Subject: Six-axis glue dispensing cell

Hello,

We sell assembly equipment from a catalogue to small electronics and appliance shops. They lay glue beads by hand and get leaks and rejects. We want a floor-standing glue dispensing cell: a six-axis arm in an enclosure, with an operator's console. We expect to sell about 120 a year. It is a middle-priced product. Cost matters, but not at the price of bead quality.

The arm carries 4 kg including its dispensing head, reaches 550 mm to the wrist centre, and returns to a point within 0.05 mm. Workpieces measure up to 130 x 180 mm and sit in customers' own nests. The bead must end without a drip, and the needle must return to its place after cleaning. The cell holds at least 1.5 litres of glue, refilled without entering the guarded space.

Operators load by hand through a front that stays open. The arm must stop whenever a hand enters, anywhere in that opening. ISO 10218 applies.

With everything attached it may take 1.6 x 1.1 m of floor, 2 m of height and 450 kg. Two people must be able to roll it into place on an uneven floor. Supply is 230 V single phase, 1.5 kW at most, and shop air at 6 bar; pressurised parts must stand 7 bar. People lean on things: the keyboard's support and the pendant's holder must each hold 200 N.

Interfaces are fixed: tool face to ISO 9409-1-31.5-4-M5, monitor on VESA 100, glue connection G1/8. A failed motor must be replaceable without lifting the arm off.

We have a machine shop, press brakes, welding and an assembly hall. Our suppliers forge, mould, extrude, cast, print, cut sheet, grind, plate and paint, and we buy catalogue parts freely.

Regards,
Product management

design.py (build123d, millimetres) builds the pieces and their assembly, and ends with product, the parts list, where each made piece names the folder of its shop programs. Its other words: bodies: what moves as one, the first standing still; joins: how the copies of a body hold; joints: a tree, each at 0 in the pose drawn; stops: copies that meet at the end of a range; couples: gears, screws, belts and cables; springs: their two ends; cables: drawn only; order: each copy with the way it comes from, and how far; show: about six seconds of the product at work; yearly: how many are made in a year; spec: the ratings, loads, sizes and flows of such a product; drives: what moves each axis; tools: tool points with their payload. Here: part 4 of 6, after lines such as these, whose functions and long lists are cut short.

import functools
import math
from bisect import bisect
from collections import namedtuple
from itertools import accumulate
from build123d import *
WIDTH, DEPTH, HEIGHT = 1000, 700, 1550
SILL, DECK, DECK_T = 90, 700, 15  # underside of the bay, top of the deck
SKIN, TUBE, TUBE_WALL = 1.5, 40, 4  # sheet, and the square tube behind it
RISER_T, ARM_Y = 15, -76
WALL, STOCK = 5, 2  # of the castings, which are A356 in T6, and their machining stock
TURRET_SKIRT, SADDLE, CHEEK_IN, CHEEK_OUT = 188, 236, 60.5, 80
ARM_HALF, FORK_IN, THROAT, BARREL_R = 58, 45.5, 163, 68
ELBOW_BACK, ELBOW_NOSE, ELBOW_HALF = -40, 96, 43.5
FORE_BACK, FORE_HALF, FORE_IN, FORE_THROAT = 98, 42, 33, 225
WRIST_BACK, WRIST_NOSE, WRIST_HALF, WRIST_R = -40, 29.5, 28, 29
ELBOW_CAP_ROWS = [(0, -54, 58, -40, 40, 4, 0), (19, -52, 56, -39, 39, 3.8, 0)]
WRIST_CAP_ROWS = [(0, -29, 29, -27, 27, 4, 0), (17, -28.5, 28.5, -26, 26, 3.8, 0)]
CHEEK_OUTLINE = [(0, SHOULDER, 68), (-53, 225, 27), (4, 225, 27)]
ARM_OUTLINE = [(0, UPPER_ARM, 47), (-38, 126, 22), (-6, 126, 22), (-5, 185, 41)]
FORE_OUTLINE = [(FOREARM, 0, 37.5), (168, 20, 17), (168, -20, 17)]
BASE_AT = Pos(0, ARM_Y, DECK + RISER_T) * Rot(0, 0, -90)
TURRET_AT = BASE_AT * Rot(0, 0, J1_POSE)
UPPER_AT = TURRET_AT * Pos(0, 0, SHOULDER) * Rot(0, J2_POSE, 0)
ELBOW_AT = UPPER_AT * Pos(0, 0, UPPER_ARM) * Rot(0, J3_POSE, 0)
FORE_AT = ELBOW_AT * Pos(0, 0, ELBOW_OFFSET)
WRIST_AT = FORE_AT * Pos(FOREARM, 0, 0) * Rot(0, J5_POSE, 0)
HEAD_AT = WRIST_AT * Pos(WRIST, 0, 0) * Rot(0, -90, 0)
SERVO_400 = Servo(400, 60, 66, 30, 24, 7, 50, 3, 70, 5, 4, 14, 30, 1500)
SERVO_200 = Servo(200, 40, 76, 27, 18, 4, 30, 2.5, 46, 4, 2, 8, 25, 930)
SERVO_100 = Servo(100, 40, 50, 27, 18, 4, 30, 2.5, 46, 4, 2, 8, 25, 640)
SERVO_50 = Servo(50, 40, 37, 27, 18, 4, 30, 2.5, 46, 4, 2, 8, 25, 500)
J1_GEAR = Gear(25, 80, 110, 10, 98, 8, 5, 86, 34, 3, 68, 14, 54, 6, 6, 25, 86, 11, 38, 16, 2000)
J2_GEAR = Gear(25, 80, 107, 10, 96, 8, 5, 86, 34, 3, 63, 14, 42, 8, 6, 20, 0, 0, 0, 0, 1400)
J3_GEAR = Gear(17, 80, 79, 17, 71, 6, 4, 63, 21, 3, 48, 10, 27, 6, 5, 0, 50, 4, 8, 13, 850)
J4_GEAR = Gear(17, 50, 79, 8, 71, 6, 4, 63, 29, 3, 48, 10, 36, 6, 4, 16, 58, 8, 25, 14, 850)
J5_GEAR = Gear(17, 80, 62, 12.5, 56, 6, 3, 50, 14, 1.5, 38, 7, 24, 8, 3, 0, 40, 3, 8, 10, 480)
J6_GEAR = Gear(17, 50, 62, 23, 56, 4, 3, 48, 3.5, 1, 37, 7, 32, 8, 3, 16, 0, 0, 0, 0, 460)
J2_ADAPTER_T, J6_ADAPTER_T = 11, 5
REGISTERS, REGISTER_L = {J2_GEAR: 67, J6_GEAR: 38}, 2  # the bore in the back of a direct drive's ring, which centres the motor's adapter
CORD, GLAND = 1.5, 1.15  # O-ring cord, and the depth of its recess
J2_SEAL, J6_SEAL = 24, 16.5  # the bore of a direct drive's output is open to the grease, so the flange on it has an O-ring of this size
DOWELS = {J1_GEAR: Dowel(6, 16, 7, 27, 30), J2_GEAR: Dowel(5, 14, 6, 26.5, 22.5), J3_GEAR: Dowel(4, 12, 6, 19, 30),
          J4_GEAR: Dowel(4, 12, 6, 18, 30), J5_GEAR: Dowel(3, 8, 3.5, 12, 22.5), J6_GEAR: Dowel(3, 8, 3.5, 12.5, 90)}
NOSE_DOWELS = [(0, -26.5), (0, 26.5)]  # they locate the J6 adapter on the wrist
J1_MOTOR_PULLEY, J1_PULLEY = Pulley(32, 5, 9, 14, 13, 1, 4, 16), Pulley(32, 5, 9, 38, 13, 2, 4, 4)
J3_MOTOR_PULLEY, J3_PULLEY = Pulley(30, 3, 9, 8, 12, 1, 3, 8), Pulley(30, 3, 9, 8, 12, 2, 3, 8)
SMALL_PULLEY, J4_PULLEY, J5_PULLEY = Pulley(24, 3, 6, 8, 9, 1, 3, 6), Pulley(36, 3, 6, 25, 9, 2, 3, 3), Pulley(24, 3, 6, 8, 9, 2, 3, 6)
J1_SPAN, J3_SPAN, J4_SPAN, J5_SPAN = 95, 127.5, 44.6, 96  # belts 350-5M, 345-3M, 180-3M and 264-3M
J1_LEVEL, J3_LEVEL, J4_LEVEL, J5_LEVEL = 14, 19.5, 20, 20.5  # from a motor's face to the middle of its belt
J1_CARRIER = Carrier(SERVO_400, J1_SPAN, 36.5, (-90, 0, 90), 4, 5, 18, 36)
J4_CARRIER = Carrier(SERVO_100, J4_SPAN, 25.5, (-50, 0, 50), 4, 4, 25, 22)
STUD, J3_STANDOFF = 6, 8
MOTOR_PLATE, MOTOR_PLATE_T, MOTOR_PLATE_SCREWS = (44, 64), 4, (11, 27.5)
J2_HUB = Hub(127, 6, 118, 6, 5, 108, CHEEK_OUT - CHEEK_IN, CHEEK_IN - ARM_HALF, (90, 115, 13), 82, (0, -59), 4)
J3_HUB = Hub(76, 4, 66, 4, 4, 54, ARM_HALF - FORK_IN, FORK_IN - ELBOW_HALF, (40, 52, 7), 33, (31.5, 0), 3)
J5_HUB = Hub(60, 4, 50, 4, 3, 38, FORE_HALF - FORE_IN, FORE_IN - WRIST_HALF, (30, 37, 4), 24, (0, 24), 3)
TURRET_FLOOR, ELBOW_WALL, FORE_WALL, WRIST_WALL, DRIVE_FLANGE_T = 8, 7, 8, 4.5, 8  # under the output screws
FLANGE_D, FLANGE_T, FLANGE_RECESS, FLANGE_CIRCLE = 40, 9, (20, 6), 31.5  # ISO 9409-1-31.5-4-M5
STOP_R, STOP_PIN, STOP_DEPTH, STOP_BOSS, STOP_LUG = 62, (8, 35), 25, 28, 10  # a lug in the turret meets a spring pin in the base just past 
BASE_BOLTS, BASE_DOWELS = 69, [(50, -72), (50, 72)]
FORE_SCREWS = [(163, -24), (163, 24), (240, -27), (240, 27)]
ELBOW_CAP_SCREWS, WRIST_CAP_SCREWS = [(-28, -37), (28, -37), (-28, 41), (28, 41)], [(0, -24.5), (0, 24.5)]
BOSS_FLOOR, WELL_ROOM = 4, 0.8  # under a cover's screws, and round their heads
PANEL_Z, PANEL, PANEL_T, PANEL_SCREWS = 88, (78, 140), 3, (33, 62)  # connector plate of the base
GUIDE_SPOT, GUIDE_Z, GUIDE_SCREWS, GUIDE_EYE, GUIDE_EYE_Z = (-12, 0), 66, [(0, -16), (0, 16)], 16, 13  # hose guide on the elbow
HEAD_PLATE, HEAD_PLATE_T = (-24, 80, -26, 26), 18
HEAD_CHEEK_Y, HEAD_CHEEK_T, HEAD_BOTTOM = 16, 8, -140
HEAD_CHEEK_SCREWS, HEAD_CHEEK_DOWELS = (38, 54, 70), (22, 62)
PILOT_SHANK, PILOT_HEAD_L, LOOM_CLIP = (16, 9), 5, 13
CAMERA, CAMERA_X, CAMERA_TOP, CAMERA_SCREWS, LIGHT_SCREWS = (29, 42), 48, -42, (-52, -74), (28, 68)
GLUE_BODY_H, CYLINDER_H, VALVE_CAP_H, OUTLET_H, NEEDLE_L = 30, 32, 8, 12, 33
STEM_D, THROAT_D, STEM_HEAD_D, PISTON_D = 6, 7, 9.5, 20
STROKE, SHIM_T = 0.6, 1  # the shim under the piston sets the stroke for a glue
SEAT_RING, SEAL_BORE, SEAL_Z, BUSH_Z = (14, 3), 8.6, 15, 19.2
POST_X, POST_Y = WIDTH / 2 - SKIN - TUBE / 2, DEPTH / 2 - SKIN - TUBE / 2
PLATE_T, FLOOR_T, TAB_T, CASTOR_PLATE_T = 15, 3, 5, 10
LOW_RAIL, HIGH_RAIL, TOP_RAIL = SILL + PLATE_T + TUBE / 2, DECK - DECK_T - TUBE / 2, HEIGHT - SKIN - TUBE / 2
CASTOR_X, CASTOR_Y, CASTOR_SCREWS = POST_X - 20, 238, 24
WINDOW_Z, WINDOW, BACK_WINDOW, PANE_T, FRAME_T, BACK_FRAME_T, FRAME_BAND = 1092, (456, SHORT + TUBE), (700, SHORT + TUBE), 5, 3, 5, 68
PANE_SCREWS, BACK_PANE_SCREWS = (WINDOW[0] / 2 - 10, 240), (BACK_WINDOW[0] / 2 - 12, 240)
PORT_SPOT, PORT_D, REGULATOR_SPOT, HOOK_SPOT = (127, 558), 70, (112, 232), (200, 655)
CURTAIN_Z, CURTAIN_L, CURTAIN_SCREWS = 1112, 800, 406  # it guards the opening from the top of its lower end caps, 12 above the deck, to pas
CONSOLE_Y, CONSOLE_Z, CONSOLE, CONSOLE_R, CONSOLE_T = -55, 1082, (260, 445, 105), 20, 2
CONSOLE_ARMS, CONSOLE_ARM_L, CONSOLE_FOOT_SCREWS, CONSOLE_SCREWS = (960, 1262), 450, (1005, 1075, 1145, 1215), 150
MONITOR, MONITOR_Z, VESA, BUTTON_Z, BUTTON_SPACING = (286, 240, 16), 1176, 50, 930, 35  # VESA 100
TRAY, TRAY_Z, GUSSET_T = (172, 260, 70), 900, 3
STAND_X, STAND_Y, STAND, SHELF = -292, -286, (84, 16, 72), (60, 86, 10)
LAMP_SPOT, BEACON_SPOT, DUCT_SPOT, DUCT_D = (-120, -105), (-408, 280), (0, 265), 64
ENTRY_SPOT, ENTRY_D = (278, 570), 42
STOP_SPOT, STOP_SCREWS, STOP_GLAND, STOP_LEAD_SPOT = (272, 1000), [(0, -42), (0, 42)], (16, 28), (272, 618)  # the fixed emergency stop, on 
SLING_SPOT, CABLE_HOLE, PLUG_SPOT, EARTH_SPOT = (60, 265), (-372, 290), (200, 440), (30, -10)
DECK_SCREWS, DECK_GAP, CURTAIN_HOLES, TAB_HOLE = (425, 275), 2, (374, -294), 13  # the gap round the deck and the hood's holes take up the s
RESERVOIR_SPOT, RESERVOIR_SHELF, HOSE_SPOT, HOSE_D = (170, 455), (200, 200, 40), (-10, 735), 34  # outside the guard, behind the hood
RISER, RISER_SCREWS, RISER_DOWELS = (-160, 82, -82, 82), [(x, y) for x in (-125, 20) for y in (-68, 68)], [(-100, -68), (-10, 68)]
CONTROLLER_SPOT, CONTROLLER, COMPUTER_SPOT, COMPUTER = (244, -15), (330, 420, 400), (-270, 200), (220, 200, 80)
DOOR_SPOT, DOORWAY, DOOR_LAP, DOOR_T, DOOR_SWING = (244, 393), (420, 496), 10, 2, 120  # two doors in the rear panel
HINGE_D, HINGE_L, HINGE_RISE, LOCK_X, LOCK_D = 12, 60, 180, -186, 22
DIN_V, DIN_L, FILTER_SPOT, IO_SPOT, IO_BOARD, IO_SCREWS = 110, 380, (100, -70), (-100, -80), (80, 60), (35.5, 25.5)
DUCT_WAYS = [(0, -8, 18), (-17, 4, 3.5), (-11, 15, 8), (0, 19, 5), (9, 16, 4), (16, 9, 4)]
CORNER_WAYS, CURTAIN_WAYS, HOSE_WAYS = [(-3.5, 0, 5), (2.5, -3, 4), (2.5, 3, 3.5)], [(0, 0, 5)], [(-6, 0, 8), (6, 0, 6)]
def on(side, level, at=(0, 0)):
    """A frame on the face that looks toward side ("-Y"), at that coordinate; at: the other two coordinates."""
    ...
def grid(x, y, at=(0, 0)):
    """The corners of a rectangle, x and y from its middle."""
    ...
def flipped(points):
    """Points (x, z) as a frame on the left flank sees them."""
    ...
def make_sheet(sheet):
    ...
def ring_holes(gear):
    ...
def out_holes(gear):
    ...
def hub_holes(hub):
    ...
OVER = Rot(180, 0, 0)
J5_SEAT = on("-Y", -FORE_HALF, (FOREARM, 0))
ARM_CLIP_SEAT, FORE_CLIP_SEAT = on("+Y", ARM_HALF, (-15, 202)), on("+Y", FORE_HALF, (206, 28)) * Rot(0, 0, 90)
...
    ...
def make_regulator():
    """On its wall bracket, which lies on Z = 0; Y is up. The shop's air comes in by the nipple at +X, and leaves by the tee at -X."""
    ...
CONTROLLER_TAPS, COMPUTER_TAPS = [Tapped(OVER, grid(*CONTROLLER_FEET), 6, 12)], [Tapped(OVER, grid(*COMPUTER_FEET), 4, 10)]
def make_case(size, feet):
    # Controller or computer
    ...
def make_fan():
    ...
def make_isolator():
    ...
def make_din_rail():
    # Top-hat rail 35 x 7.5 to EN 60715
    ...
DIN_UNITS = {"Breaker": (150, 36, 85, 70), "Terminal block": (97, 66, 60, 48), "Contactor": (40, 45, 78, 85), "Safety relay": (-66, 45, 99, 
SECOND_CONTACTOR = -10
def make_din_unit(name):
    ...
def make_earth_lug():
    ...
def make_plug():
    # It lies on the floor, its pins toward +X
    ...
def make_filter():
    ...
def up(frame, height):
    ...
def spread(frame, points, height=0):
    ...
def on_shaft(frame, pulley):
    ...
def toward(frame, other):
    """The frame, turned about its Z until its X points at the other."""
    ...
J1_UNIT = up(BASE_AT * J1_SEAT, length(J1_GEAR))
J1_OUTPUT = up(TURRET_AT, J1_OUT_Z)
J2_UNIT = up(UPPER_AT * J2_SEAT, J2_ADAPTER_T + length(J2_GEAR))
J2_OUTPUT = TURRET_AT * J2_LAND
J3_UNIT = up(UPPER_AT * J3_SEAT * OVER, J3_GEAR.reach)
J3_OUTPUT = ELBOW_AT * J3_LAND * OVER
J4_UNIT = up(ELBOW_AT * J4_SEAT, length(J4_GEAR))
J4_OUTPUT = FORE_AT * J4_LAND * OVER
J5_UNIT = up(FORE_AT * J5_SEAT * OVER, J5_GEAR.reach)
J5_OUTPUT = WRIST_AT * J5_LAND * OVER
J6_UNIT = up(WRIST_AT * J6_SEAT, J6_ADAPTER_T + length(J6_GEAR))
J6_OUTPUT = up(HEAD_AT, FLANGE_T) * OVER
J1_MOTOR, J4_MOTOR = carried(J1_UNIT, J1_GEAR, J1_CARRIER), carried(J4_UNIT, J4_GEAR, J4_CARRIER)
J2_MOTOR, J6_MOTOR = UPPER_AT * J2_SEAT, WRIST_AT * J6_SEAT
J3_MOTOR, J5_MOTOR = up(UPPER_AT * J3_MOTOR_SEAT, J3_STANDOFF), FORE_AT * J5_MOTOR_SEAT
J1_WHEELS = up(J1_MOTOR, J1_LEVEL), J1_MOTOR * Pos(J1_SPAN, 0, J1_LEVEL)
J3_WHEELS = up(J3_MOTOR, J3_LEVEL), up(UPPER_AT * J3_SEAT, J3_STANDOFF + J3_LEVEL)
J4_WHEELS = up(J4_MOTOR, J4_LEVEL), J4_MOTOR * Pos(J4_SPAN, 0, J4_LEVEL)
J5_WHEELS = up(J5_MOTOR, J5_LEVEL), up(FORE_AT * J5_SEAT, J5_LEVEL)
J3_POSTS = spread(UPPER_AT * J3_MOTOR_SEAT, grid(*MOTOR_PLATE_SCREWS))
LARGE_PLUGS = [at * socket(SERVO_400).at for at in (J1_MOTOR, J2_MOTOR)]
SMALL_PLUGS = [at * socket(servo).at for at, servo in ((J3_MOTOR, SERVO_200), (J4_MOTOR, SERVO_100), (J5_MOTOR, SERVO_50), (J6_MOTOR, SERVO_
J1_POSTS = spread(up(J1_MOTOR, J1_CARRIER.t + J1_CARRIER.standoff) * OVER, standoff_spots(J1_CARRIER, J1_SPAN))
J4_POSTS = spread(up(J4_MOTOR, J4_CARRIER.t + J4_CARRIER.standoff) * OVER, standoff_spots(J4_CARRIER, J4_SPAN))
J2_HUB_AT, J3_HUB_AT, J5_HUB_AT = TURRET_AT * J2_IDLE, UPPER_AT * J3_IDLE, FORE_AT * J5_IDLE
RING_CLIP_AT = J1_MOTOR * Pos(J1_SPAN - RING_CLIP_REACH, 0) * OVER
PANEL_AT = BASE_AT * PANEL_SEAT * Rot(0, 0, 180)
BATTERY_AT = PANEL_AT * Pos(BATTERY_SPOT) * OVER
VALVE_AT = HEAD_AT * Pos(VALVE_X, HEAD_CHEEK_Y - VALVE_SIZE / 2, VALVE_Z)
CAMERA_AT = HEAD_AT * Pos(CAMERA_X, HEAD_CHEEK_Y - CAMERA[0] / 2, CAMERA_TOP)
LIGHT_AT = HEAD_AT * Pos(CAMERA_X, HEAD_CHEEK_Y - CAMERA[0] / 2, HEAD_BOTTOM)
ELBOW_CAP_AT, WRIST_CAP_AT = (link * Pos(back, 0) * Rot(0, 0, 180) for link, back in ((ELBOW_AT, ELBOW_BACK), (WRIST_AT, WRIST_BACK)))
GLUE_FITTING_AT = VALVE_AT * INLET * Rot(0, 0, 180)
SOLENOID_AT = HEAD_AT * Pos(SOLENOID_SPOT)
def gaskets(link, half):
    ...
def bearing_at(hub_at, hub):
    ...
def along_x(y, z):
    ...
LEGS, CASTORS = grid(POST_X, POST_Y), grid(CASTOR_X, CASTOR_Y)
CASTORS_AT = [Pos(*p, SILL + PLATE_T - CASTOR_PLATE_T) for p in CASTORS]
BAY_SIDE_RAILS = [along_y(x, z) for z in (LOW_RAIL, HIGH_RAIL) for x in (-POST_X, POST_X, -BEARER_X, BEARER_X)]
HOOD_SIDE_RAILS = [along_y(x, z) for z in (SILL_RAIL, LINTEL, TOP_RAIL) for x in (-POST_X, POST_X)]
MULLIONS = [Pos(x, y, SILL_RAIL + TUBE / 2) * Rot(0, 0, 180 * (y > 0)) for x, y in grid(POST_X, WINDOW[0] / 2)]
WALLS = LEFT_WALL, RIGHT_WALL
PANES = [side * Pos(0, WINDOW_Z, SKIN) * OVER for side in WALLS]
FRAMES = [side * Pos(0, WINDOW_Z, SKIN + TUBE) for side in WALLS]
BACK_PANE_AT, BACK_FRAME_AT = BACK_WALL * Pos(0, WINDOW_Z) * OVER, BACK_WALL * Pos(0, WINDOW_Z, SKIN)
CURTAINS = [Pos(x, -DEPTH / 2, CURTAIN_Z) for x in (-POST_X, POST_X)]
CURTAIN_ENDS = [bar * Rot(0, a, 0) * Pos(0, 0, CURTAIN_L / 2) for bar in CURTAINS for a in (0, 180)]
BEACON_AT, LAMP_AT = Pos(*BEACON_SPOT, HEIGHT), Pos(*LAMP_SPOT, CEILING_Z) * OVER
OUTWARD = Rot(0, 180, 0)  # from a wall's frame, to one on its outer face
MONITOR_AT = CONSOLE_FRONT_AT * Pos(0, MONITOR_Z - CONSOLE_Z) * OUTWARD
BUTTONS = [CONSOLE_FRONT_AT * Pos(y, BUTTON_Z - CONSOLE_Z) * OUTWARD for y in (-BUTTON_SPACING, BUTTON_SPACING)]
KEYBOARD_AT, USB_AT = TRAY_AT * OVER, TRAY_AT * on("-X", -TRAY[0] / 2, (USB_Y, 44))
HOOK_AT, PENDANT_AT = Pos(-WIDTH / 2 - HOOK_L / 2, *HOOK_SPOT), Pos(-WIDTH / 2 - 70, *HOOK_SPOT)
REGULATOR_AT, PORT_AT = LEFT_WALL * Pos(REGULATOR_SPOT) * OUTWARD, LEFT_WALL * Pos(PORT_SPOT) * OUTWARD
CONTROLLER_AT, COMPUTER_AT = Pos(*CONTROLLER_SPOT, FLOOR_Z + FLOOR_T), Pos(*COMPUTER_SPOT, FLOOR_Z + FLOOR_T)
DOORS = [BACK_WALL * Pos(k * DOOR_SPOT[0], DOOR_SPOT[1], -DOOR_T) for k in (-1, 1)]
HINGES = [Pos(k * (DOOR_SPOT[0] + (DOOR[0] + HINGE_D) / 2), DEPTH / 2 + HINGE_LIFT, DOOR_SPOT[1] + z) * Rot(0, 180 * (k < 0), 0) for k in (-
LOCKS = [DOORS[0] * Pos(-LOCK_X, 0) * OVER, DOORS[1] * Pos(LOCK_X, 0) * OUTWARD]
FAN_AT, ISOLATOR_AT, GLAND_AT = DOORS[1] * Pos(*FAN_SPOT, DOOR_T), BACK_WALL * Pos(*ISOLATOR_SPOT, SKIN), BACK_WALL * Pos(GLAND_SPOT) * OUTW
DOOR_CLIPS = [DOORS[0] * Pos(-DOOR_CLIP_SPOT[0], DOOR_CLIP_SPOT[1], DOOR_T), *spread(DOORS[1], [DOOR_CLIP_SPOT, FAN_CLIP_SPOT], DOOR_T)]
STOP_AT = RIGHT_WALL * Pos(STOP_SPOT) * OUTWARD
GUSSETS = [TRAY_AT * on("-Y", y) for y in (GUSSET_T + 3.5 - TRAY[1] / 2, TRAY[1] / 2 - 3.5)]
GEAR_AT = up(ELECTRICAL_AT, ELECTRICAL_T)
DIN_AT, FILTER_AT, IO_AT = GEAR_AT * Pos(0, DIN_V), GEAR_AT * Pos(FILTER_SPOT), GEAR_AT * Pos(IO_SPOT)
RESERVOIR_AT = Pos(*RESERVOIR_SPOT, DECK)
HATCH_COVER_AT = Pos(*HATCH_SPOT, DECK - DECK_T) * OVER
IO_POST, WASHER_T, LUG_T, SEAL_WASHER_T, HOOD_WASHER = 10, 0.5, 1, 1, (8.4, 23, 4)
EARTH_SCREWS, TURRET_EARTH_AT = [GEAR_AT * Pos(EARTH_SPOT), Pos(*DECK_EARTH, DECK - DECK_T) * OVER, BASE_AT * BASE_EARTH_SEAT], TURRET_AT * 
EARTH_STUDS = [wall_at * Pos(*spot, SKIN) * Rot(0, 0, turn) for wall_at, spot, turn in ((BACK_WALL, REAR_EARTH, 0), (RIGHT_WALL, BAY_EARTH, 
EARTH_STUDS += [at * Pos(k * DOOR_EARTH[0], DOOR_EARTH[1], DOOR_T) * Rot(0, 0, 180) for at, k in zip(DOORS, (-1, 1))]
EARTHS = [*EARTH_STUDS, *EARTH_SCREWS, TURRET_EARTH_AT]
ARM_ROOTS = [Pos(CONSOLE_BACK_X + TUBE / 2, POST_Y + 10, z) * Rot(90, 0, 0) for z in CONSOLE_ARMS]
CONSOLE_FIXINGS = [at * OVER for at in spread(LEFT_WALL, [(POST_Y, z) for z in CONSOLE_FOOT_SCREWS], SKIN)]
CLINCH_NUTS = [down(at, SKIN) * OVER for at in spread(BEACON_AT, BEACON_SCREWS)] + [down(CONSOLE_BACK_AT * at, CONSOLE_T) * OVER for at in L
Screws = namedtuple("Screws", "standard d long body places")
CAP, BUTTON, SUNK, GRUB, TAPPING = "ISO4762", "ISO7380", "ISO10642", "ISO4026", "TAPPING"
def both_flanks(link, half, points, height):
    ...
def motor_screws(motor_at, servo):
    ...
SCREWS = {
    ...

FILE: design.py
    "J4 motor grub": Screws(GRUB, 3, SMALL_PULLEY.screw_l, "J4 rotor", [on_shaft(J4_WHEELS[0], SMALL_PULLEY)]),
    "J4 input grub": Screws(GRUB, 3, J4_PULLEY.screw_l, "J4 input", [on_shaft(J4_WHEELS[1], J4_PULLEY)]),
    "J4 output screw": Screws(CAP, 4, 16, "forearm", spread(J4_OUTPUT, out_holes(J4_GEAR), FORE_WALL)),
    "Elbow cap screw": Screws(CAP, 3, 10, "elbow", spread(ELBOW_AT * on("-X", ELBOW_BACK), flipped(ELBOW_CAP_SCREWS), BOSS_FLOOR)),
    "Guide screw": Screws(CAP, 3, 10, "elbow", spread(ELBOW_AT * GUIDE_SEAT, GUIDE_SCREWS, 4)),
    "J5 ring screw": Screws(CAP, 3, 20, "forearm", spread(FORE_AT * J5_SEAT, ring_holes(J5_GEAR), J5_GEAR.ring_t)),
    "J5 output screw": Screws(CAP, 3, 10, "wrist", spread(J5_OUTPUT, out_holes(J5_GEAR), WRIST_WALL)),
    "J5 hub screw": Screws(CAP, 3, 10, "forearm", spread(J5_HUB_AT, hub_holes(J5_HUB), J5_HUB.flange_t)),
    "J5 motor screw": Screws(CAP, 4, 8, "forearm", motor_screws(J5_MOTOR, SERVO_50)),
    "J5 plate screw": Screws(CAP, 3, 10, "forearm", spread(J5_MOTOR, grid(*MOTOR_PLATE_SCREWS), MOTOR_PLATE_T)),
    "J5 motor grub": Screws(GRUB, 3, SMALL_PULLEY.screw_l, "J5 rotor", [on_shaft(J5_WHEELS[0], SMALL_PULLEY)]),
    "J5 input grub": Screws(GRUB, 3, J5_PULLEY.screw_l, "J5 input", [on_shaft(J5_WHEELS[1], J5_PULLEY)]),
    "Forearm clip screw": Screws(CAP, 3, 6, "forearm", [up(FORE_AT * FORE_CLIP_SEAT, 1.5)]),
    "Forearm cover screw": Screws(CAP, 3, 10, "forearm", both_flanks(FORE_AT, FORE_HALF, FORE_SCREWS, BOSS_FLOOR)),
    "J6 motor screw": Screws(CAP, 4, 8, "wrist", motor_screws(J6_MOTOR, SERVO_50)),
    "J6 ring screw": Screws(CAP, 3, 35, "wrist", spread(J6_UNIT, ring_holes(J6_GEAR), -J6_GEAR.reach - 3.2)),
    "J6 shaft screw": Screws(CAP, 3, 10, "J6 rotor", [up(J6_MOTOR, SERVO_50.shaft_l + 2)]),
    "Wrist cap screw": Screws(CAP, 3, 10, "wrist", spread(WRIST_AT * on("-X", WRIST_BACK), WRIST_CAP_SCREWS, BOSS_FLOOR)),
    "J6 output screw": Screws(CAP, 3, 10, "head", spread(J6_OUTPUT, out_holes(J6_GEAR), FLANGE_T - FLANGE_WELL[1])),
    "Head screw": Screws(CAP, 5, 25, "head", spread(HEAD_AT * OVER, TOOL_HOLES, HEAD_PLATE_T)),
    "Head cheek screw": Screws(CAP, 4, 25, "head", spread(HEAD_AT, [(x, CHEEK_MIDDLE) for x in HEAD_CHEEK_SCREWS])),
    "Solenoid screw": Screws(CAP, 3, 25, "head", spread(HEAD_AT * OVER, flipped(SOLENOID_SCREWS), HEAD_PLATE_T)),
    "Loom clip screw": Screws(CAP, 4, 8, "head", [up(HEAD_AT * LOOM_CLIP_SEAT, 1.5)]),
    "Camera screw": Screws(CAP, 3, 12, "head", spread(HEAD_AT * on("+Y", HEAD_CHEEK_Y), [(CAMERA_X, -z) for z in CAMERA_SCREWS], HEAD_CHEEK_T)),
    "Ring light screw": Screws(CAP, 3, 16, "head", spread(LIGHT_AT * OVER, flipped(LIGHT_HOLES), 11)),
    "Valve screw": Screws(CAP, 4, 14, "head", spread(HEAD_AT * on("+Y", HEAD_CHEEK_Y), flipped(VALVE_BOLTS), HEAD_CHEEK_T)),
    "Cylinder screw": Screws(CAP, 3, 45, "head", spread(VALVE_AT, CORNERS, CYLINDER_TOP + VALVE_CAP_H)),
    "Outlet screw": Screws(CAP, 3, 20, "head", spread(VALVE_AT * OVER, CORNERS, OUTLET_H)),
    "Piston screw": Screws(CAP, 3, 12, "stem", [up(VALVE_AT, PISTON_Z + PISTON_H + SEAL_WASHER_T)]),
    "Castor screw": Screws(CAP, 6, 12, "cell", [at for castor in CASTORS_AT for at in spread(castor * OVER, grid(CASTOR_SCREWS, CASTOR_SCREWS), 3)]),
    "Deck screw": Screws(SUNK, 10, 30, "cell", spread(Location(), grid(*DECK_SCREWS), DECK)),
    "Hatch screw": Screws(BUTTON, 4, 8, "cell", spread(HATCH_COVER_AT, grid(*HATCH_SCREWS), SKIN)),
    "Hood screw": Screws(BUTTON, 8, 20, "cell", spread(Location(), HOOD_TABS, DECK + TAB_T + HOOD_WASHER[2])),
    "Left lock screw": Screws(BUTTON, 5, 6, "left lock", [down(LOCKS[0], LOCK_L + TONGUE_T) * OVER]),
    "Right lock screw": Screws(BUTTON, 5, 6, "right lock", [down(LOCKS[1], LOCK_L + TONGUE_T) * OVER]),
    "Stop box screw": Screws(BUTTON, 4, 8, "cell", spread(STOP_AT, STOP_SCREWS, 3)),
    "Pane screw": Screws(BUTTON, 4, 10, "cell", [at for side in PANES for at in spread(side, grid(*PANE_SCREWS), PANE_T)]),
    "Window frame screw": Screws(BUTTON, 4, 8, "cell", [at for side in FRAMES for at in spread(side, grid(*PANE_SCREWS), FRAME_T)]),
    "Back pane screw": Screws(BUTTON, 4, 12, "cell", spread(BACK_PANE_AT, grid(*BACK_PANE_SCREWS), PANE_T)),
    "Curtain screw": Screws(BUTTON, 4, 35, "cell", [end * on("-Y", -28, (0, CURTAIN_SCREWS - CURTAIN_L / 2)) for end in CURTAIN_ENDS]),
    "Beacon screw": Screws(BUTTON, 4, 8, "cell", spread(BEACON_AT, BEACON_SCREWS, 3)),
    "Lamp screw": Screws(TAPPING, 2.9, 9.5, "cell", spread(LAMP_AT, LAMP_SCREWS, 3)),
    "Ceiling guide screw": Screws(TAPPING, 2.9, 9.5, "cell", spread(SLING_AT, GUIDE_SCREWS, 4)),
    "USB screw": Screws(BUTTON, 3, 8, "cell", spread(USB_AT, USB_SCREWS, 3)),
    "Console foot screw": Screws(CAP, 6, 20, "cell", [up(at, SKIN + TAB_T) for at in CONSOLE_FIXINGS]),
    "Console screw": Screws(BUTTON, 4, 6, "cell", [up(CONSOLE_BACK_AT * at, SKIN) for at in LIP_HOLES]),
    "Monitor screw": Screws(CAP, 4, 8, "cell", spread(MONITOR_AT * OVER, grid(VESA, VESA), SKIN)),
    "Keyboard screw": Screws(CAP, 4, 8, "cell", spread(TRAY_AT, KEYBOARD_SCREWS, SKIN)),
    "Regulator screw": Screws(CAP, 4, 8, "cell", spread(LEFT_WALL, REGULATOR_SCREWS, SKIN)),
    "Controller screw": Screws(CAP, 6, 12, "cell", spread(CONTROLLER_AT * OVER, grid(*CONTROLLER_FEET), FLOOR_T)),
    "Computer screw": Screws(CAP, 4, 10, "cell", spread(COMPUTER_AT * OVER, grid(*COMPUTER_FEET), FLOOR_T)),
    "Fan screw": Screws(BUTTON, 4, 8, "right door", spread(FAN_AT * OVER, FAN_SCREWS, DOOR_T)),
    "Isolator screw": Screws(BUTTON, 4, 8, "cell", spread(ISOLATOR_AT * OVER, ISOLATOR_SCREWS, SKIN)),
    "Electrical plate screw": Screws(BUTTON, 5, 10, "cell", spread(GEAR_AT, ELECTRICAL_SCREWS)),
    "Rail screw": Screws(BUTTON, 4, 6, "cell", spread(GEAR_AT, DIN_SCREWS, 1)),
    "Filter screw": Screws(BUTTON, 4, 6, "cell", spread(FILTER_AT, FILTER_SCREWS, 1.5)),
    "Earth screw": Screws(BUTTON, 4, 6, "cell", [up(at, WASHER_T + LUG_T) for at in EARTH_SCREWS]),
    "IO board screw": Screws(BUTTON, 3, 8, "cell", spread(IO_AT, grid(*IO_SCREWS), IO_POST + BOARD_T)),
    "Reservoir screw": Screws(CAP, 6, 12, "cell", spread(RESERVOIR_AT, RESERVOIR_SCREWS, 5)),
    "Stand screw": Screws(CAP, 6, 25, "cell", spread(STAND_AT * OVER, STAND_FEET, DECK_T)),
    "Shelf screw": Screws(CAP, 5, 16, "cell", spread(STAND_AT, SHELF_SCREWS, STAND[2] + SHELF[2] - 5.2)),
}


def screws(name):
    standard, d, long, _, places = SCREWS[name]
    return copies(make_screw(standard, d, long), places)


def copies(piece, places):
    return [at * piece for at in places]


if __name__ == "__main__":
    assembly = Compound(children=[
        *copies(make_sheet(foot_plate()), spread(Location(), LEGS, SILL)),  # Foot plate
        *copies(make_tube(LEG), spread(Location(), LEGS, SILL + PLATE_T)),  # Leg
        *copies(make_tube(LONG_RAIL), [along_x(-POST_Y, z) for z in (LOW_RAIL, HIGH_RAIL, TOP_RAIL)] + [along_x(POST_Y, TOP_RAIL)]),  # Long rail
        *copies(make_tube(REAR_RAIL), [along_x(POST_Y, z) for z in (LOW_RAIL, HIGH_RAIL)]),  # Rear rail
        *copies(make_sheet(mounting_strip()), spread(ELECTRICAL_AT, [(x, 0) for x in STRIP_X], -TAB_T)),  # Mounting strip
        *copies(make_tube(SIDE_RAIL), BAY_SIDE_RAILS + HOOD_SIDE_RAILS),  # Side rail
        *copies(make_sheet(castor_plate()), CASTORS_AT),  # Castor plate
        *copies(make_sheet(deck_pad()), spread(Location(), grid(*DECK_SCREWS), DECK - DECK_T - PLATE_T)),  # Deck pad
        Pos(0, 0, FLOOR_Z) * make_sheet(floor()),  # Floor-1
        FRONT_WALL * make_sheet(front_panel()),  # Front panel-1
        LEFT_WALL * make_sheet(side_panel(left=True)),  # Left panel-1
        RIGHT_WALL * make_sheet(side_panel(left=False)),  # Right panel-1
        BACK_WALL * make_sheet(rear_panel()),  # Rear panel-1
        DOORS[0] * make_sheet(door(left=True)),  # Left door-1
        DOORS[1] * make_sheet(door(left=False)),  # Right door-1
        *copies(make_hinge_leaf(moving=False), HINGES),  # Hinge body
        *copies(make_hinge_leaf(moving=True), HINGES),  # Hinge leaf
        *copies(make_lock(), LOCKS),  # Door lock
        *copies(make_lock_insert(), LOCKS),  # Lock insert
        *copies(make_washer(*LOCK_SPRING), [down(at, LOCK_BODY_L) * OVER for at in LOCKS]),  # Lock wave washer
        *copies(make_lock_tongue(), LOCKS),  # Lock tongue
        *copies(make_nut(LOCK_D, 27, 5), [down(at, DOOR_T + 5) for at in LOCKS]),  # Lock nut
        *copies(make_door_clip(), DOOR_CLIPS),  # Door cable clip
        RESERVOIR_AT * OVER * make_sheet(reservoir_shelf()),  # Reservoir shelf-1
        HOOK_AT * make_sheet(pendant_hook()),  # Pendant hook-1
        Pos(0, 0, DECK - DECK_T) * make_deck(),  # Deck-1
        HATCH_COVER_AT * make_sheet(hatch_cover()),  # Hatch cover-1
        *copies(make_foot(), spread(Location(), LEGS)),  # Levelling foot
        *copies(make_foot_pad(), spread(Location(), LEGS)),  # Foot pad
        *copies(make_nut(16, 24, 14.8), spread(Location(), LEGS, SILL - 14.8)),  # Foot nut
        *copies(make_castor(), [at * Rot(0, 0, 180 * (x < 0)) for at, (x, _) in zip(CASTORS_AT, CASTORS)]),  # Castor
        *copies(make_tube(FRONT_POST), spread(Location(), LEGS[::2], DECK)),  # Front post
        *copies(make_tube(REAR_POST), spread(Location(), LEGS[1::2], DECK)),  # Rear post
        *copies(make_tube(MULLION), MULLIONS),  # Mullion
        *copies(make_sheet(hood_tab()), spread(Location(), HOOD_TABS, DECK)),  # Hood tab
        *copies(make_washer(*HOOD_WASHER), spread(Location(), HOOD_TABS, DECK + TAB_T)),  # Hood washer
        LEFT_WALL * make_sheet(hood_side(left=True)),  # Left hood side-1
        RIGHT_WALL * make_sheet(hood_side(left=False)),  # Right hood side-1
        *copies(make_sheet(liner()), [up(side, SKIN + TUBE) for side in WALLS]),  # Liner
        BACK_WALL * make_sheet(hood_back()),  # Hood back-1
        Pos(0, 0, HEIGHT) * OVER * make_sheet(roof()),  # Roof-1
        Pos(0, 0, CEILING_Z) * make_sheet(ceiling()),  # Ceiling-1
        PANES[0] * milled(pane(WINDOW, PANE_SCREWS)),  # Left pane-1
        PANES[1] * milled(pane(WINDOW, PANE_SCREWS)),  # Right pane-1
        *copies(make_sheet(window_frame(WINDOW, PANE_SCREWS, tapped=False)), FRAMES),  # Window frame
        BACK_PANE_AT * milled(pane(BACK_WINDOW, BACK_PANE_SCREWS)),  # Back pane-1
        BACK_FRAME_AT * make_sheet(window_frame(BACK_WINDOW, BACK_PANE_SCREWS, tapped=True)),  # Back frame-1
        *copies(make_curtain_bar(), CURTAINS),  # Light curtain
        *copies(make_curtain_end(), CURTAIN_ENDS),  # Light curtain end
        BEACON_AT * make_beacon(),  # Beacon-1
        BEACON_AT * make_beacon_lens(),  # Beacon lens-1
        LAMP_AT * make_lamp(),  # Lamp-1
        STOP_AT * make_stop_box(),  # Emergency stop-1
        STOP_AT * make_mushroom(),  # Emergency button-1
        down(LEFT_WALL, TAB_T) * make_sheet(console_foot()),  # Console foot-1
        *copies(make_tube(CONSOLE_ARM), ARM_ROOTS),  # Console arm
        *copies(make_tube_cap(), [end for at in ARM_ROOTS for end in (at * OVER, up(at, CONSOLE_ARM_L))]),  # Tube cap
        *copies(make_rivet_nut(), CONSOLE_FIXINGS),  # Rivet nut
        *copies(make_clinch_nut(), CLINCH_NUTS),  # Clinch nut
        CONSOLE_BACK_AT * make_sheet(console_back()),  # Console back-1
        CONSOLE_FRONT_AT * make_sheet(console_front()),  # Console front-1
        CONSOLE_FRONT_AT * Pos(0, MONITOR_Z - MONITOR[1] / 2 - 50 - CONSOLE_Z, -MONITOR[2]) * make_sheet(monitor_plate()),  # Monitor plate-1
        TRAY_AT * make_sheet(tray()),  # Tray-1
        *copies(make_sheet(tray_gusset()), GUSSETS),  # Tray gusset
        KEYBOARD_AT * Pos(0, TRAY[1] / 2 + 8) * make_sheet(mouse_shelf()),  # Mouse shelf-1
        MONITOR_AT * make_monitor(),  # Monitor-1
        KEYBOARD_AT * make_keyboard(),  # Keyboard-1
        USB_AT * make_usb_socket(),  # USB socket-1
        *copies(make_nut(3, 5.5, 2.4), spread(USB_AT, USB_SCREWS, -SKIN - 2.4)),  # USB nut
        CONSOLE_BACK_AT * Pos(*CONSOLE_EXIT, CONSOLE_T) * make_grommet(CONSOLE_EXIT_D, CONSOLE_T, 28),  # Console grommet-1
        *copies(make_grommet(SMALL_LEAD_D, SKIN, 10), [CONSOLE_FRONT_AT * Pos(*CONSOLE_LEAD, SKIN), TRAY_AT * Pos(*TRAY_LEAD, SKIN), RIGHT_WALL * Pos(STOP_LEAD_SPOT) * OUTWARD]),  # Small grommet
        *copies(make_button(), BUTTONS),  # Push button
        *copies(make_nut(22, 27, 5), [down(at, SKIN + 5) for at in BUTTONS]),  # Button nut
        PENDANT_AT * make_pendant(),  # Teach pendant-1
        PENDANT_AT * make_enabling_switch(),  # Enabling switch-1
        PENDANT_AT * on("-Y", -PENDANT_HALF, (-112, -56)) * make_stop_button(),  # Stop button-1
        REGULATOR_AT * make_regulator(),  # Filter regulator-1
        PORT_AT * make_grommet(PORT_D, SKIN, 44),  # Port grommet-1
        LEFT_WALL * Pos(ENTRY_SPOT) * OUTWARD * make_grommet(ENTRY_D, SKIN, 32),  # Entry grommet-1
        *copies(make_lead_seal(LEAD_HOLE_D, DECK_T, CURTAIN_WAYS), spread(Location(), LEAD_HOLES[1:], DECK)),  # Lead grommet
        Pos(*CABLE_HOLE, DECK) * make_lead_seal(LEAD_HOLE_D, DECK_T, CORNER_WAYS),  # Corner grommet-1
        BACK_WALL * Pos(*HOSE_SPOT, SKIN) * make_lead_seal(HOSE_D, SKIN, HOSE_WAYS),  # Hose grommet-1
        Pos(*BEACON_SPOT, CEILING_Z) * OVER * make_grommet(LEAD_HOLE_D, SKIN, 14),  # Ceiling grommet-1
        Pos(*DUCT_SPOT, DECK) * make_lead_seal(DUCT_D, DECK_T, DUCT_WAYS),  # Deck grommet-1
        CONTROLLER_AT * make_case(CONTROLLER, CONTROLLER_TAPS),  # Robot controller-1
        COMPUTER_AT * make_case(COMPUTER, COMPUTER_TAPS),  # Computer-1
        ELECTRICAL_AT * make_sheet(electrical_plate()),  # Electrical plate-1
        DIN_AT * make_din_rail(),  # DIN rail-1
        DIN_AT * Pos(DIN_UNITS["Breaker"][0], 0) * make_din_unit("Breaker"),  # Breaker-1
        DIN_AT * Pos(DIN_UNITS["Terminal block"][0], 0) * make_din_unit("Terminal block"),  # Terminal block-1
        *copies(make_din_unit("Contactor"), spread(DIN_AT, [(DIN_UNITS["Contactor"][0], 0), (SECOND_CONTACTOR, 0)])),  # Contactor
        DIN_AT * Pos(DIN_UNITS["Safety relay"][0], 0) * make_din_unit("Safety relay"),  # Safety relay-1
        DIN_AT * Pos(DIN_UNITS["Power supply"][0], 0) * make_din_unit("Power supply"),  # Power supply-1
        FILTER_AT * make_filter(),  # Mains filter-1
        *copies(make_stud(), [down(at, t) for at, t in zip(EARTH_STUDS, (SKIN, SKIN, SKIN, DOOR_T, DOOR_T))]),  # Earth stud
        *copies(make_washer(4.3, 8, WASHER_T), EARTHS),  # Toothed washer
        *copies(make_earth_lug(), [up(at, WASHER_T) for at in EARTHS]),  # Earth lug
        *copies(make_nut(4, 7, 3.2), [up(at, WASHER_T + LUG_T) for at in EARTH_STUDS]),  # Earth nut
        Pos(PLUG_SPOT) * make_plug(),  # Mains plug-1
        *copies(make_standoff(3, IO_POST, 4), spread(IO_AT, grid(*IO_SCREWS))),  # IO standoff
        up(IO_AT, IO_POST) * make_board(IO_BOARD, IO_SCREWS),  # IO board-1
        FAN_AT * make_fan(),  # Fan-1
        ISOLATOR_AT * make_isolator(),  # Isolator-1
        GLAND_AT * make_gland(),  # Mains gland-1
        down(GLAND_AT, SKIN + 5) * make_nut(20, 24, 5),  # Gland nut-1
        RESERVOIR_AT * make_reservoir(),  # Reservoir-1
        STAND_AT * Rot(90, 0, 0) * milled(STAND_BILLET),  # Purge stand-1

        up(STAND_AT, STAND[2]) * milled(SHELF_BILLET),  # Purge shelf-1
        BASE_AT * milled(RISER_BILLET),  # Riser-1
        *copies(make_dowel(6, 16), spread(BASE_AT, BASE_DOWELS, -8)),  # Base dowel
        *copies(make_dowel(6, 16), spread(BASE_AT, RISER_DOWELS, -RISER_T - 8)),  # Riser dowel
        BASE_AT * make_base(),  # Base-1
        down(BASE_AT * STOP_SEAT, STOP_DEPTH) * make_spring_pin(*STOP_PIN),  # J1 stop pin-1
        PANEL_AT * make_sheet(connector_plate()),  # Connector plate-1
        PANEL_AT * Pos(*SOCKET_SPOT, PANEL_T) * make_arm_socket(),  # Arm socket-1
        *copies(make_standoff(3, BOARD_POST, 3), spread(BATTERY_AT, grid(*BATTERY_SCREWS))),  # Battery standoff
        up(BATTERY_AT, BOARD_POST) * make_board(BATTERY_BOARD, BATTERY_SCREWS, (-HOLDER_HOLES, CELL_Y), (HOLDER_HOLES, CELL_Y)),  # Battery board-1
        TURRET_AT * make_turret(),  # Turret-1
        up(TURRET_AT, SADDLE) * make_blanking_plug(68, WALL, 3),  # Saddle plug-1
        TURRET_AT * Pos(0, -CHEEK_OUT) * make_cheek_cover(-1),  # Right cheek cover-1
        TURRET_AT * Pos(0, CHEEK_OUT) * make_cheek_cover(1),  # Left cheek cover-1
        *copies(make_side_gasket(CHEEK_OUTLINE), gaskets(TURRET_AT, CHEEK_OUT)),  # Cheek gasket
        UPPER_AT * make_upper_arm(),  # Upper arm-1
        UPPER_AT * Pos(0, -ARM_HALF) * make_arm_cover(-1),  # Right arm cover-1
        UPPER_AT * Pos(0, ARM_HALF) * make_arm_cover(1),  # Left arm cover-1
        *copies(make_side_gasket(ARM_OUTLINE), gaskets(UPPER_AT, ARM_HALF)),  # Arm gasket
        ELBOW_AT * make_elbow(),  # Elbow-1
        ELBOW_CAP_AT * make_elbow_cap(),  # Elbow cap-1
        ELBOW_CAP_AT * make_end_gasket(ELBOW_CAP_ROWS, ELBOW_CAP_SCREWS),  # Elbow gasket-1
        *copies(make_hose_guide(), [ELBOW_AT * GUIDE_SEAT, SLING_AT]),  # Hose guide
        FORE_AT * make_forearm(),  # Forearm-1
        FORE_AT * on("+X", FORE_THROAT) * make_blanking_plug(44, WALL, 1.5),  # Throat plug-1
        FORE_AT * Pos(0, -FORE_HALF) * make_forearm_cover(-1),  # Right forearm cover-1
        FORE_AT * Pos(0, FORE_HALF) * make_forearm_cover(1),  # Left forearm cover-1
        *copies(make_side_gasket(FORE_OUTLINE), gaskets(FORE_AT, FORE_HALF)),  # Forearm gasket
        WRIST_AT * make_wrist(),  # Wrist-1
        WRIST_CAP_AT * make_wrist_cap(),  # Wrist cap-1
        WRIST_CAP_AT * make_end_gasket(WRIST_CAP_ROWS, WRIST_CAP_SCREWS),  # Wrist gasket-1
        J1_UNIT * make_circular_spline(J1_GEAR),  # J1 circular spline-1
        J1_OUTPUT * make_flexspline(J1_GEAR),  # J1 flexspline-1
        J1_OUTPUT * dowel_at(J1_GEAR) * make_dowel(*DOWELS[J1_GEAR][:2]),  # J1 dowel-1
        J1_UNIT * make_wave_generator(J1_GEAR, pulley=J1_PULLEY),  # J1 wave generator-1
        J1_MOTOR * make_stator(SERVO_400),  # J1 stator-1
        J1_MOTOR * make_rotor(SERVO_400, J1_MOTOR_PULLEY, J1_LEVEL),  # J1 rotor-1
        J1_MOTOR * make_brake(SERVO_400),  # J1 brake-1
        J1_MOTOR * make_encoder(SERVO_400),  # J1 encoder-1
        J1_WHEELS[0] * make_pulley(J1_MOTOR_PULLEY),  # J1 motor pulley-1
        J1_WHEELS[1] * make_pulley(J1_PULLEY),  # J1 input pulley-1
        J1_WHEELS[0] * make_key(J1_MOTOR_PULLEY),  # J1 motor key-1
        J1_WHEELS[1] * make_key(J1_PULLEY),  # J1 input key-1
        toward(*J1_WHEELS) * make_belt(J1_MOTOR_PULLEY, J1_PULLEY, J1_SPAN),  # J1 belt-1
        J1_MOTOR * make_sheet(carrier_plate(J1_CARRIER)),  # J1 carrier-1
        *copies(make_standoff(J1_CARRIER.screw, J1_CARRIER.standoff, STUD), J1_POSTS),  # J1 standoff
        J2_UNIT * make_circular_spline(J2_GEAR),  # J2 circular spline-1
        J2_OUTPUT * make_flexspline(J2_GEAR),  # J2 flexspline-1
        J2_OUTPUT * dowel_at(J2_GEAR) * make_dowel(*DOWELS[J2_GEAR][:2]),  # J2 dowel-1
        J2_UNIT * make_wave_generator(J2_GEAR, J2_ADAPTER),  # J2 wave generator-1
        J2_MOTOR * make_stator(SERVO_400),  # J2 stator-1
        J2_MOTOR * make_rotor(SERVO_400),  # J2 rotor-1
        J2_MOTOR * make_brake(SERVO_400),  # J2 brake-1
        J2_MOTOR * make_encoder(SERVO_400),  # J2 encoder-1
        J2_MOTOR * make_adapter(J2_ADAPTER),  # J2 adapter-1
        up(J2_MOTOR, J2_ADAPTER_T + GLAND / 2) * make_o_ring(REGISTERS[J2_GEAR]),  # J2 O-ring-1
        up(J2_MOTOR, GLAND / 2) * make_o_ring(J2_ADAPTER.servo.pilot),  # J2 pilot O-ring-1
        up(J2_OUTPUT, GLAND / 2) * make_o_ring(J2_SEAL),  # J2 output O-ring-1
        J2_HUB_AT * make_hub(J2_HUB),  # J2 hub-1
        bearing_at(J2_HUB_AT, J2_HUB) * make_bearing_ring(J2_HUB, outer=False),  # J2 bearing inner ring-1
        bearing_at(J2_HUB_AT, J2_HUB) * make_bearing_ring(J2_HUB, outer=True),  # J2 bearing outer ring-1
        J3_UNIT * make_circular_spline(J3_GEAR),  # J3 circular spline-1
        J3_OUTPUT * make_flexspline(J3_GEAR),  # J3 flexspline-1
        J3_OUTPUT * dowel_at(J3_GEAR) * make_dowel(*DOWELS[J3_GEAR][:2]),  # J3 dowel-1
        J3_UNIT * make_wave_generator(J3_GEAR, pulley=J3_PULLEY),  # J3 wave generator-1
        J3_MOTOR * make_stator(SERVO_200),  # J3 stator-1
        J3_MOTOR * make_rotor(SERVO_200, J3_MOTOR_PULLEY, J3_LEVEL),  # J3 rotor-1
        J3_MOTOR * make_brake(SERVO_200),  # J3 brake-1
        J3_MOTOR * make_encoder(SERVO_200),  # J3 encoder-1
        J3_WHEELS[0] * make_pulley(J3_MOTOR_PULLEY),  # J3 motor pulley-1
        J3_WHEELS[1] * make_pulley(J3_PULLEY),  # J3 input pulley-1
        J3_WHEELS[0] * make_key(J3_MOTOR_PULLEY),  # J3 motor key-1
        J3_WHEELS[1] * make_key(J3_PULLEY),  # J3 input key-1
        toward(*J3_WHEELS) * make_belt(J3_MOTOR_PULLEY, J3_PULLEY, J3_SPAN),  # J3 belt-1
        *copies(make_standoff(3, J3_STANDOFF, STUD), J3_POSTS),  # J3 standoff
        J3_HUB_AT * make_hub(J3_HUB),  # J3 hub-1
        bearing_at(J3_HUB_AT, J3_HUB) * make_bearing_ring(J3_HUB, outer=False),  # J3 bearing inner ring-1
        bearing_at(J3_HUB_AT, J3_HUB) * make_bearing_ring(J3_HUB, outer=True),  # J3 bearing outer ring-1
        J4_UNIT * make_circular_spline(J4_GEAR),  # J4 circular spline-1
        J4_OUTPUT * make_flexspline(J4_GEAR),  # J4 flexspline-1
        J4_OUTPUT * dowel_at(J4_GEAR) * make_dowel(*DOWELS[J4_GEAR][:2]),  # J4 dowel-1
        J4_UNIT * make_wave_generator(J4_GEAR, pulley=J4_PULLEY),  # J4 wave generator-1
        J4_MOTOR * make_stator(SERVO_100),  # J4 stator-1
        J4_MOTOR * make_rotor(SERVO_100, SMALL_PULLEY, J4_LEVEL),  # J4 rotor-1
        J4_MOTOR * make_brake(SERVO_100),  # J4 brake-1
        J4_MOTOR * make_encoder(SERVO_100),  # J4 encoder-1
        J4_WHEELS[0] * make_pulley(SMALL_PULLEY),  # J4 motor pulley-1
        J4_WHEELS[1] * make_pulley(J4_PULLEY),  # J4 input pulley-1
        J4_WHEELS[0] * make_key(SMALL_PULLEY),  # J4 motor key-1
        J4_WHEELS[1] * make_key(J4_PULLEY),  # J4 input key-1
        toward(*J4_WHEELS) * make_belt(SMALL_PULLEY, J4_PULLEY, J4_SPAN),  # J4 belt-1
        J4_MOTOR * make_sheet(carrier_plate(J4_CARRIER)),  # J4 carrier-1
        *copies(make_standoff(J4_CARRIER.screw, J4_CARRIER.standoff, STUD), J4_POSTS),  # J4 standoff
        J5_UNIT * make_circular_spline(J5_GEAR),  # J5 circular spline-1
        J5_OUTPUT * make_flexspline(J5_GEAR),  # J5 flexspline-1
        J5_OUTPUT * dowel_at(J5_GEAR) * make_dowel(*DOWELS[J5_GEAR][:2]),  # J5 dowel-1
        J5_UNIT * make_wave_generator(J5_GEAR, pulley=J5_PULLEY),  # J5 wave generator-1
        J5_MOTOR * make_stator(SERVO_50),  # J5 stator-1
        J5_MOTOR * make_rotor(SERVO_50, SMALL_PULLEY, J5_LEVEL),  # J5 rotor-1
        J5_MOTOR * make_brake(SERVO_50),  # J5 brake-1
        J5_MOTOR * make_encoder(SERVO_50),  # J5 encoder-1
        J5_WHEELS[0] * make_pulley(SMALL_PULLEY),  # J5 motor pulley-1
        J5_WHEELS[1] * make_pulley(J5_PULLEY),  # J5 input pulley-1
        J5_WHEELS[0] * make_key(SMALL_PULLEY),  # J5 motor key-1
        J5_WHEELS[1] * make_key(J5_PULLEY),  # J5 input key-1
        toward(*J5_WHEELS) * make_belt(SMALL_PULLEY, J5_PULLEY, J5_SPAN),  # J5 belt-1
        J5_HUB_AT * make_hub(J5_HUB),  # J5 hub-1
        bearing_at(J5_HUB_AT, J5_HUB) * make_bearing_ring(J5_HUB, outer=False),  # J5 bearing inner ring-1
        bearing_at(J5_HUB_AT, J5_HUB) * make_bearing_ring(J5_HUB, outer=True),  # J5 bearing outer ring-1
        J6_UNIT * make_circular_spline(J6_GEAR),  # J6 circular spline-1
        J6_OUTPUT * make_flexspline(J6_GEAR),  # J6 flexspline-1
        J6_OUTPUT * dowel_at(J6_GEAR) * make_dowel(*DOWELS[J6_GEAR][:2]),  # J6 dowel-1
        J6_UNIT * make_wave_generator(J6_GEAR, J6_ADAPTER),  # J6 wave generator-1
        J6_MOTOR * make_stator(SERVO_50),  # J6 stator-1
        J6_MOTOR * make_rotor(SERVO_50),  # J6 rotor-1
        J6_MOTOR * make_brake(SERVO_50),  # J6 brake-1
        J6_MOTOR * make_encoder(SERVO_50),  # J6 encoder-1
        J6_MOTOR * make_adapter(J6_ADAPTER),  # J6 adapter-1
        up(J6_MOTOR, J6_ADAPTER_T + GLAND / 2) * make_o_ring(REGISTERS[J6_GEAR]),  # J6 O-ring-1
        up(J6_MOTOR, GLAND / 2) * make_o_ring(J6_ADAPTER.servo.pilot),  # J6 pilot O-ring-1
        up(J6_OUTPUT, GLAND / 2) * make_o_ring(J6_SEAL),  # J6 output O-ring-1
        *copies(make_dowel(3, 10), spread(J6_MOTOR, NOSE_DOWELS, -5.5)),  # Nose dowel
        *copies(make_motor_plug(60), LARGE_PLUGS),  # Large motor plug
        *copies(make_motor_plug(40), SMALL_PLUGS),  # Small motor plug
        RING_CLIP_AT * make_ring_clip(),  # Base cable clip-1
        UPPER_AT * ARM_CLIP_SEAT * make_clip(14),  # Arm cable clip-1
        FORE_AT * FORE_CLIP_SEAT * make_clip(7),  # Forearm cable clip-1
        J2_OUTPUT * make_drive_flange(),  # J2 drive flange-1
        *copies(make_sheet(motor_plate()), [J3_MOTOR, J5_MOTOR]),  # Motor plate
        HEAD_AT * make_tool_flange(),  # Tool flange-1
        HEAD_AT * milled(HEAD_PLATE_BILLET),  # Head plate-1
        HEAD_AT * revolved(HEAD_PILOT),  # Head pilot-1
        HEAD_AT * Pos(*TOOL_PIN, -6) * make_dowel(5, 12),  # Head dowel-1
        HEAD_AT * on("-Y", HEAD_CHEEK_Y + HEAD_CHEEK_T) * milled(HEAD_CHEEK_BILLET),  # Head cheek-1
        *copies(make_dowel(3, 10), spread(HEAD_AT, CHEEK_DOWELS, -HEAD_PLATE_T - 6) + spread(HEAD_AT * on("+Y", HEAD_CHEEK_Y), flipped(VALVE_PINS), -4)),  # Cheek dowel
        HEAD_AT * LOOM_CLIP_SEAT * make_clip(LOOM_CLIP, 4),  # Loom clip-1
        CAMERA_AT * make_camera(),  # Camera-1
        down(CAMERA_AT, CAMERA[1]) * OVER * make_lens(),  # Lens-1
        LIGHT_AT * make_ring_light(),  # Ring light-1
        SOLENOID_AT * make_solenoid(),  # Solenoid valve-1
        VALVE_AT * milled(GLUE_BODY_BILLET),  # Glue body-1
        VALVE_AT * milled(CYLINDER_BILLET),  # Air cylinder-1
        VALVE_AT * milled(VALVE_CAP_BILLET),  # Cylinder cap-1
        VALVE_AT * milled(OUTLET_BILLET),  # Outlet cap-1
        VALVE_AT * make_stem(),  # Valve stem-1
        VALVE_AT * revolved(VALVE_SEAT),  # Valve seat-1
        VALVE_AT * revolved(STEM_BUSH),  # Stem bush-1
        up(VALVE_AT, CYLINDER_FLOOR) * make_washer(6.2, 11, SHIM_T),  # Stroke shim-1
        VALVE_AT * make_piston(),  # Piston-1
        up(VALVE_AT, PISTON_Z + PISTON_H) * make_washer(3.1, 6.4, SEAL_WASHER_T),  # Piston washer-1
        up(VALVE_AT, CYLINDER_FLOOR) * make_valve_spring(),  # Valve spring-1
        *copies(make_o_ring(STEM_D), [up(VALVE_AT, SEAL_Z + z) for z in (1, 3.1)]),  # Stem seal
        up(VALVE_AT, PISTON_GROOVE[1] + 1) * make_o_ring(17.5),  # Piston seal-1
        up(VALVE_AT, CYLINDER_TOP + GLAND / 2) * make_o_ring(PISTON_D + 1),  # Cap seal-1
        down(VALVE_AT, GLAND / 2) * make_o_ring(15),  # Outlet seal-1
        down(VALVE_AT, OUTLET_H) * OVER * make_needle(),  # Needle-1
        up(VALVE_AT, CYLINDER_TOP + VALVE_CAP_H) * make_air_fitting(),  # Air fitting-1
        GLUE_FITTING_AT * make_glue_fitting(),  # Glue fitting-1
        *screws("Riser screw"),  # Riser screw
        *screws("Base screw"),  # Base screw
        *screws("Connector plate screw"),  # Connector plate screw
        *screws("Socket screw"),  # Socket screw
        *screws("Battery board screw"),  # Battery board screw
        *screws("J1 ring screw"),  # J1 ring screw
        *screws("J1 motor screw"),  # J1 motor screw
        *screws("J1 carrier screw"),  # J1 carrier screw
        *screws("Base clip screw"),  # Base clip screw
        *screws("J1 motor grub"),  # J1 motor grub
        *screws("J1 input grub"),  # J1 input grub
        *screws("J1 output screw"),  # J1 output screw
        *screws("Turret earth screw"),  # Turret earth screw
        *screws("J2 motor screw"),  # J2 motor screw
        *screws("J2 ring screw"),  # J2 ring screw
        *screws("J2 shaft screw"),  # J2 shaft screw
        *screws("J2 output screw"),  # J2 output screw
        *screws("J2 flange screw"),  # J2 flange screw
        *screws("J2 hub screw"),  # J2 hub screw
        *screws("Cheek cover screw"),  # Cheek cover screw
        *screws("Cheek top screw"),  # Cheek top screw
        *screws("J3 ring screw"),  # J3 ring screw
        *screws("J3 output screw"),  # J3 output screw
        *screws("J3 hub screw"),  # J3 hub screw
        *screws("J3 motor screw"),  # J3 motor screw
        *screws("J3 plate screw"),  # J3 plate screw
        *screws("J3 motor grub"),  # J3 motor grub
        *screws("J3 input grub"),  # J3 input grub
        *screws("Arm clip screw"),  # Arm clip screw
        *screws("Arm cover screw"),  # Arm cover screw
        *screws("J4 ring screw"),  # J4 ring screw
        *screws("J4 motor screw"),  # J4 motor screw
        *screws("J4 carrier screw"),  # J4 carrier screw
        *screws("J4 motor grub"),  # J4 motor grub
        *screws("J4 input grub"),  # J4 input grub
        *screws("J4 output screw"),  # J4 output screw
        *screws("Elbow cap screw"),  # Elbow cap screw
        *screws("Guide screw"),  # Guide screw
        *screws("J5 ring screw"),  # J5 ring screw
        *screws("J5 output screw"),  # J5 output screw
        *screws("J5 hub screw"),  # J5 hub screw
        *screws("J5 motor screw"),  # J5 motor screw
        *screws("J5 plate screw"),  # J5 plate screw
        *screws("J5 motor grub"),  # J5 motor grub
        *screws("J5 input grub"),  # J5 input grub
        *screws("Forearm clip screw"),  # Forearm clip screw
        *screws("Forearm cover screw"),  # Forearm cover screw
        *screws("J6 motor screw"),  # J6 motor screw
        *screws("J6 ring screw"),  # J6 ring screw
        *screws("J6 shaft screw"),  # J6 shaft screw
        *screws("Wrist cap screw"),  # Wrist cap screw
        *screws("J6 output screw"),  # J6 output screw
        *screws("Head screw"),  # Head screw
        *screws("Head cheek screw"),  # Head cheek screw
        *screws("Solenoid screw"),  # Solenoid screw
        *screws("Loom clip screw"),  # Loom clip screw
        *screws("Camera screw"),  # Camera screw
        *screws("Ring light screw"),  # Ring light screw
        *screws("Valve screw"),  # Valve screw
        *screws("Cylinder screw"),  # Cylinder screw
        *screws("Outlet screw"),  # Outlet screw
        *screws("Piston screw"),  # Piston screw
        *screws("Castor screw"),  # Castor screw
        *screws("Deck screw"),  # Deck screw
        *screws("Hatch screw"),  # Hatch screw
        *screws("Hood screw"),  # Hood screw
        *screws("Left lock screw"),  # Left lock screw
        *screws("Right lock screw"),  # Right lock screw
        *screws("Stop box screw"),  # Stop box screw
        *screws("Pane screw"),  # Pane screw
        *screws("Window frame screw"),  # Window frame screw
        *screws("Back pane screw"),  # Back pane screw
        *screws("Curtain screw"),  # Curtain screw
        *screws("Beacon screw"),  # Beacon screw
        *screws("Lamp screw"),  # Lamp screw
        *screws("Ceiling guide screw"),  # Ceiling guide screw
        *screws("USB screw"),  # USB screw
        *screws("Console foot screw"),  # Console foot screw
        *screws("Console screw"),  # Console screw
        *screws("Monitor screw"),  # Monitor screw
        *screws("Keyboard screw"),  # Keyboard screw
        *screws("Regulator screw"),  # Regulator screw
        *screws("Controller screw"),  # Controller screw
        *screws("Computer screw"),  # Computer screw
        *screws("Fan screw"),  # Fan screw
        *screws("Isolator screw"),  # Isolator screw
        *screws("Electrical plate screw"),  # Electrical plate screw
        *screws("Rail screw"),  # Rail screw
        *screws("Filter screw"),  # Filter screw
        *screws("Earth screw"),  # Earth screw
        *screws("IO board screw"),  # IO board screw
        *screws("Reservoir screw"),  # Reservoir screw
        *screws("Stand screw"),  # Stand screw
        *screws("Shelf screw"),  # Shelf screw
    ])


# ---------------------------------------------------------------- the product's lists
YELLOW, WHITE, BLACK = "#f0b400 paint", "#ecece8 paint", "black plastic"
STEEL, STRONG_STEEL, SHEET, TOUGH_STEEL, STAINLESS = "mild steel S235", "structural steel S355", "steel DC01", "steel C45", "stainless steel 303"
ALLOY, CAST, BRONZE, NYLON, GLAZING, SEAT_PLASTIC = "aluminium 6061-T6", "aluminium A356", "phosphor bronze", "PA12", "PC", "PTFE"
AXES = {"J1": (J1_GEAR, SERVO_400), "J2": (J2_GEAR, SERVO_400), "J3": (J3_GEAR, SERVO_200), "J4": (J4_GEAR, SERVO_100), "J5": (J5_GEAR, SERVO_50), "J6": (J6_GEAR, SERVO_50)}
BELTS = {"J1": (J1_MOTOR_PULLEY, J1_PULLEY, "350-5M-9"), "J3": (J3_MOTOR_PULLEY, J3_PULLEY, "345-3M-9"), "J4": (SMALL_PULLEY, J4_PULLEY, "180-3M-6"), "J5": (SMALL_PULLEY, J5_PULLEY, "264-3M-6")}
HUBS = {"J2": (J2_HUB, "6818-2RS", 280), "J3": (J3_HUB, "6808-2RS", 34), "J5": (J5_HUB, "6706-2RS", 8)}


def made(material, finish, *names):
    return {name: {"folder": name.lower().replace(" ", "_"), "material": material, "finish": finish} for name in names}


def bought(name, finish, grams, material="steel", threads=None):
    return {"bought": name, "finish": finish, "material": material, "grams": grams, **({"threads": threads} if threads else {})}
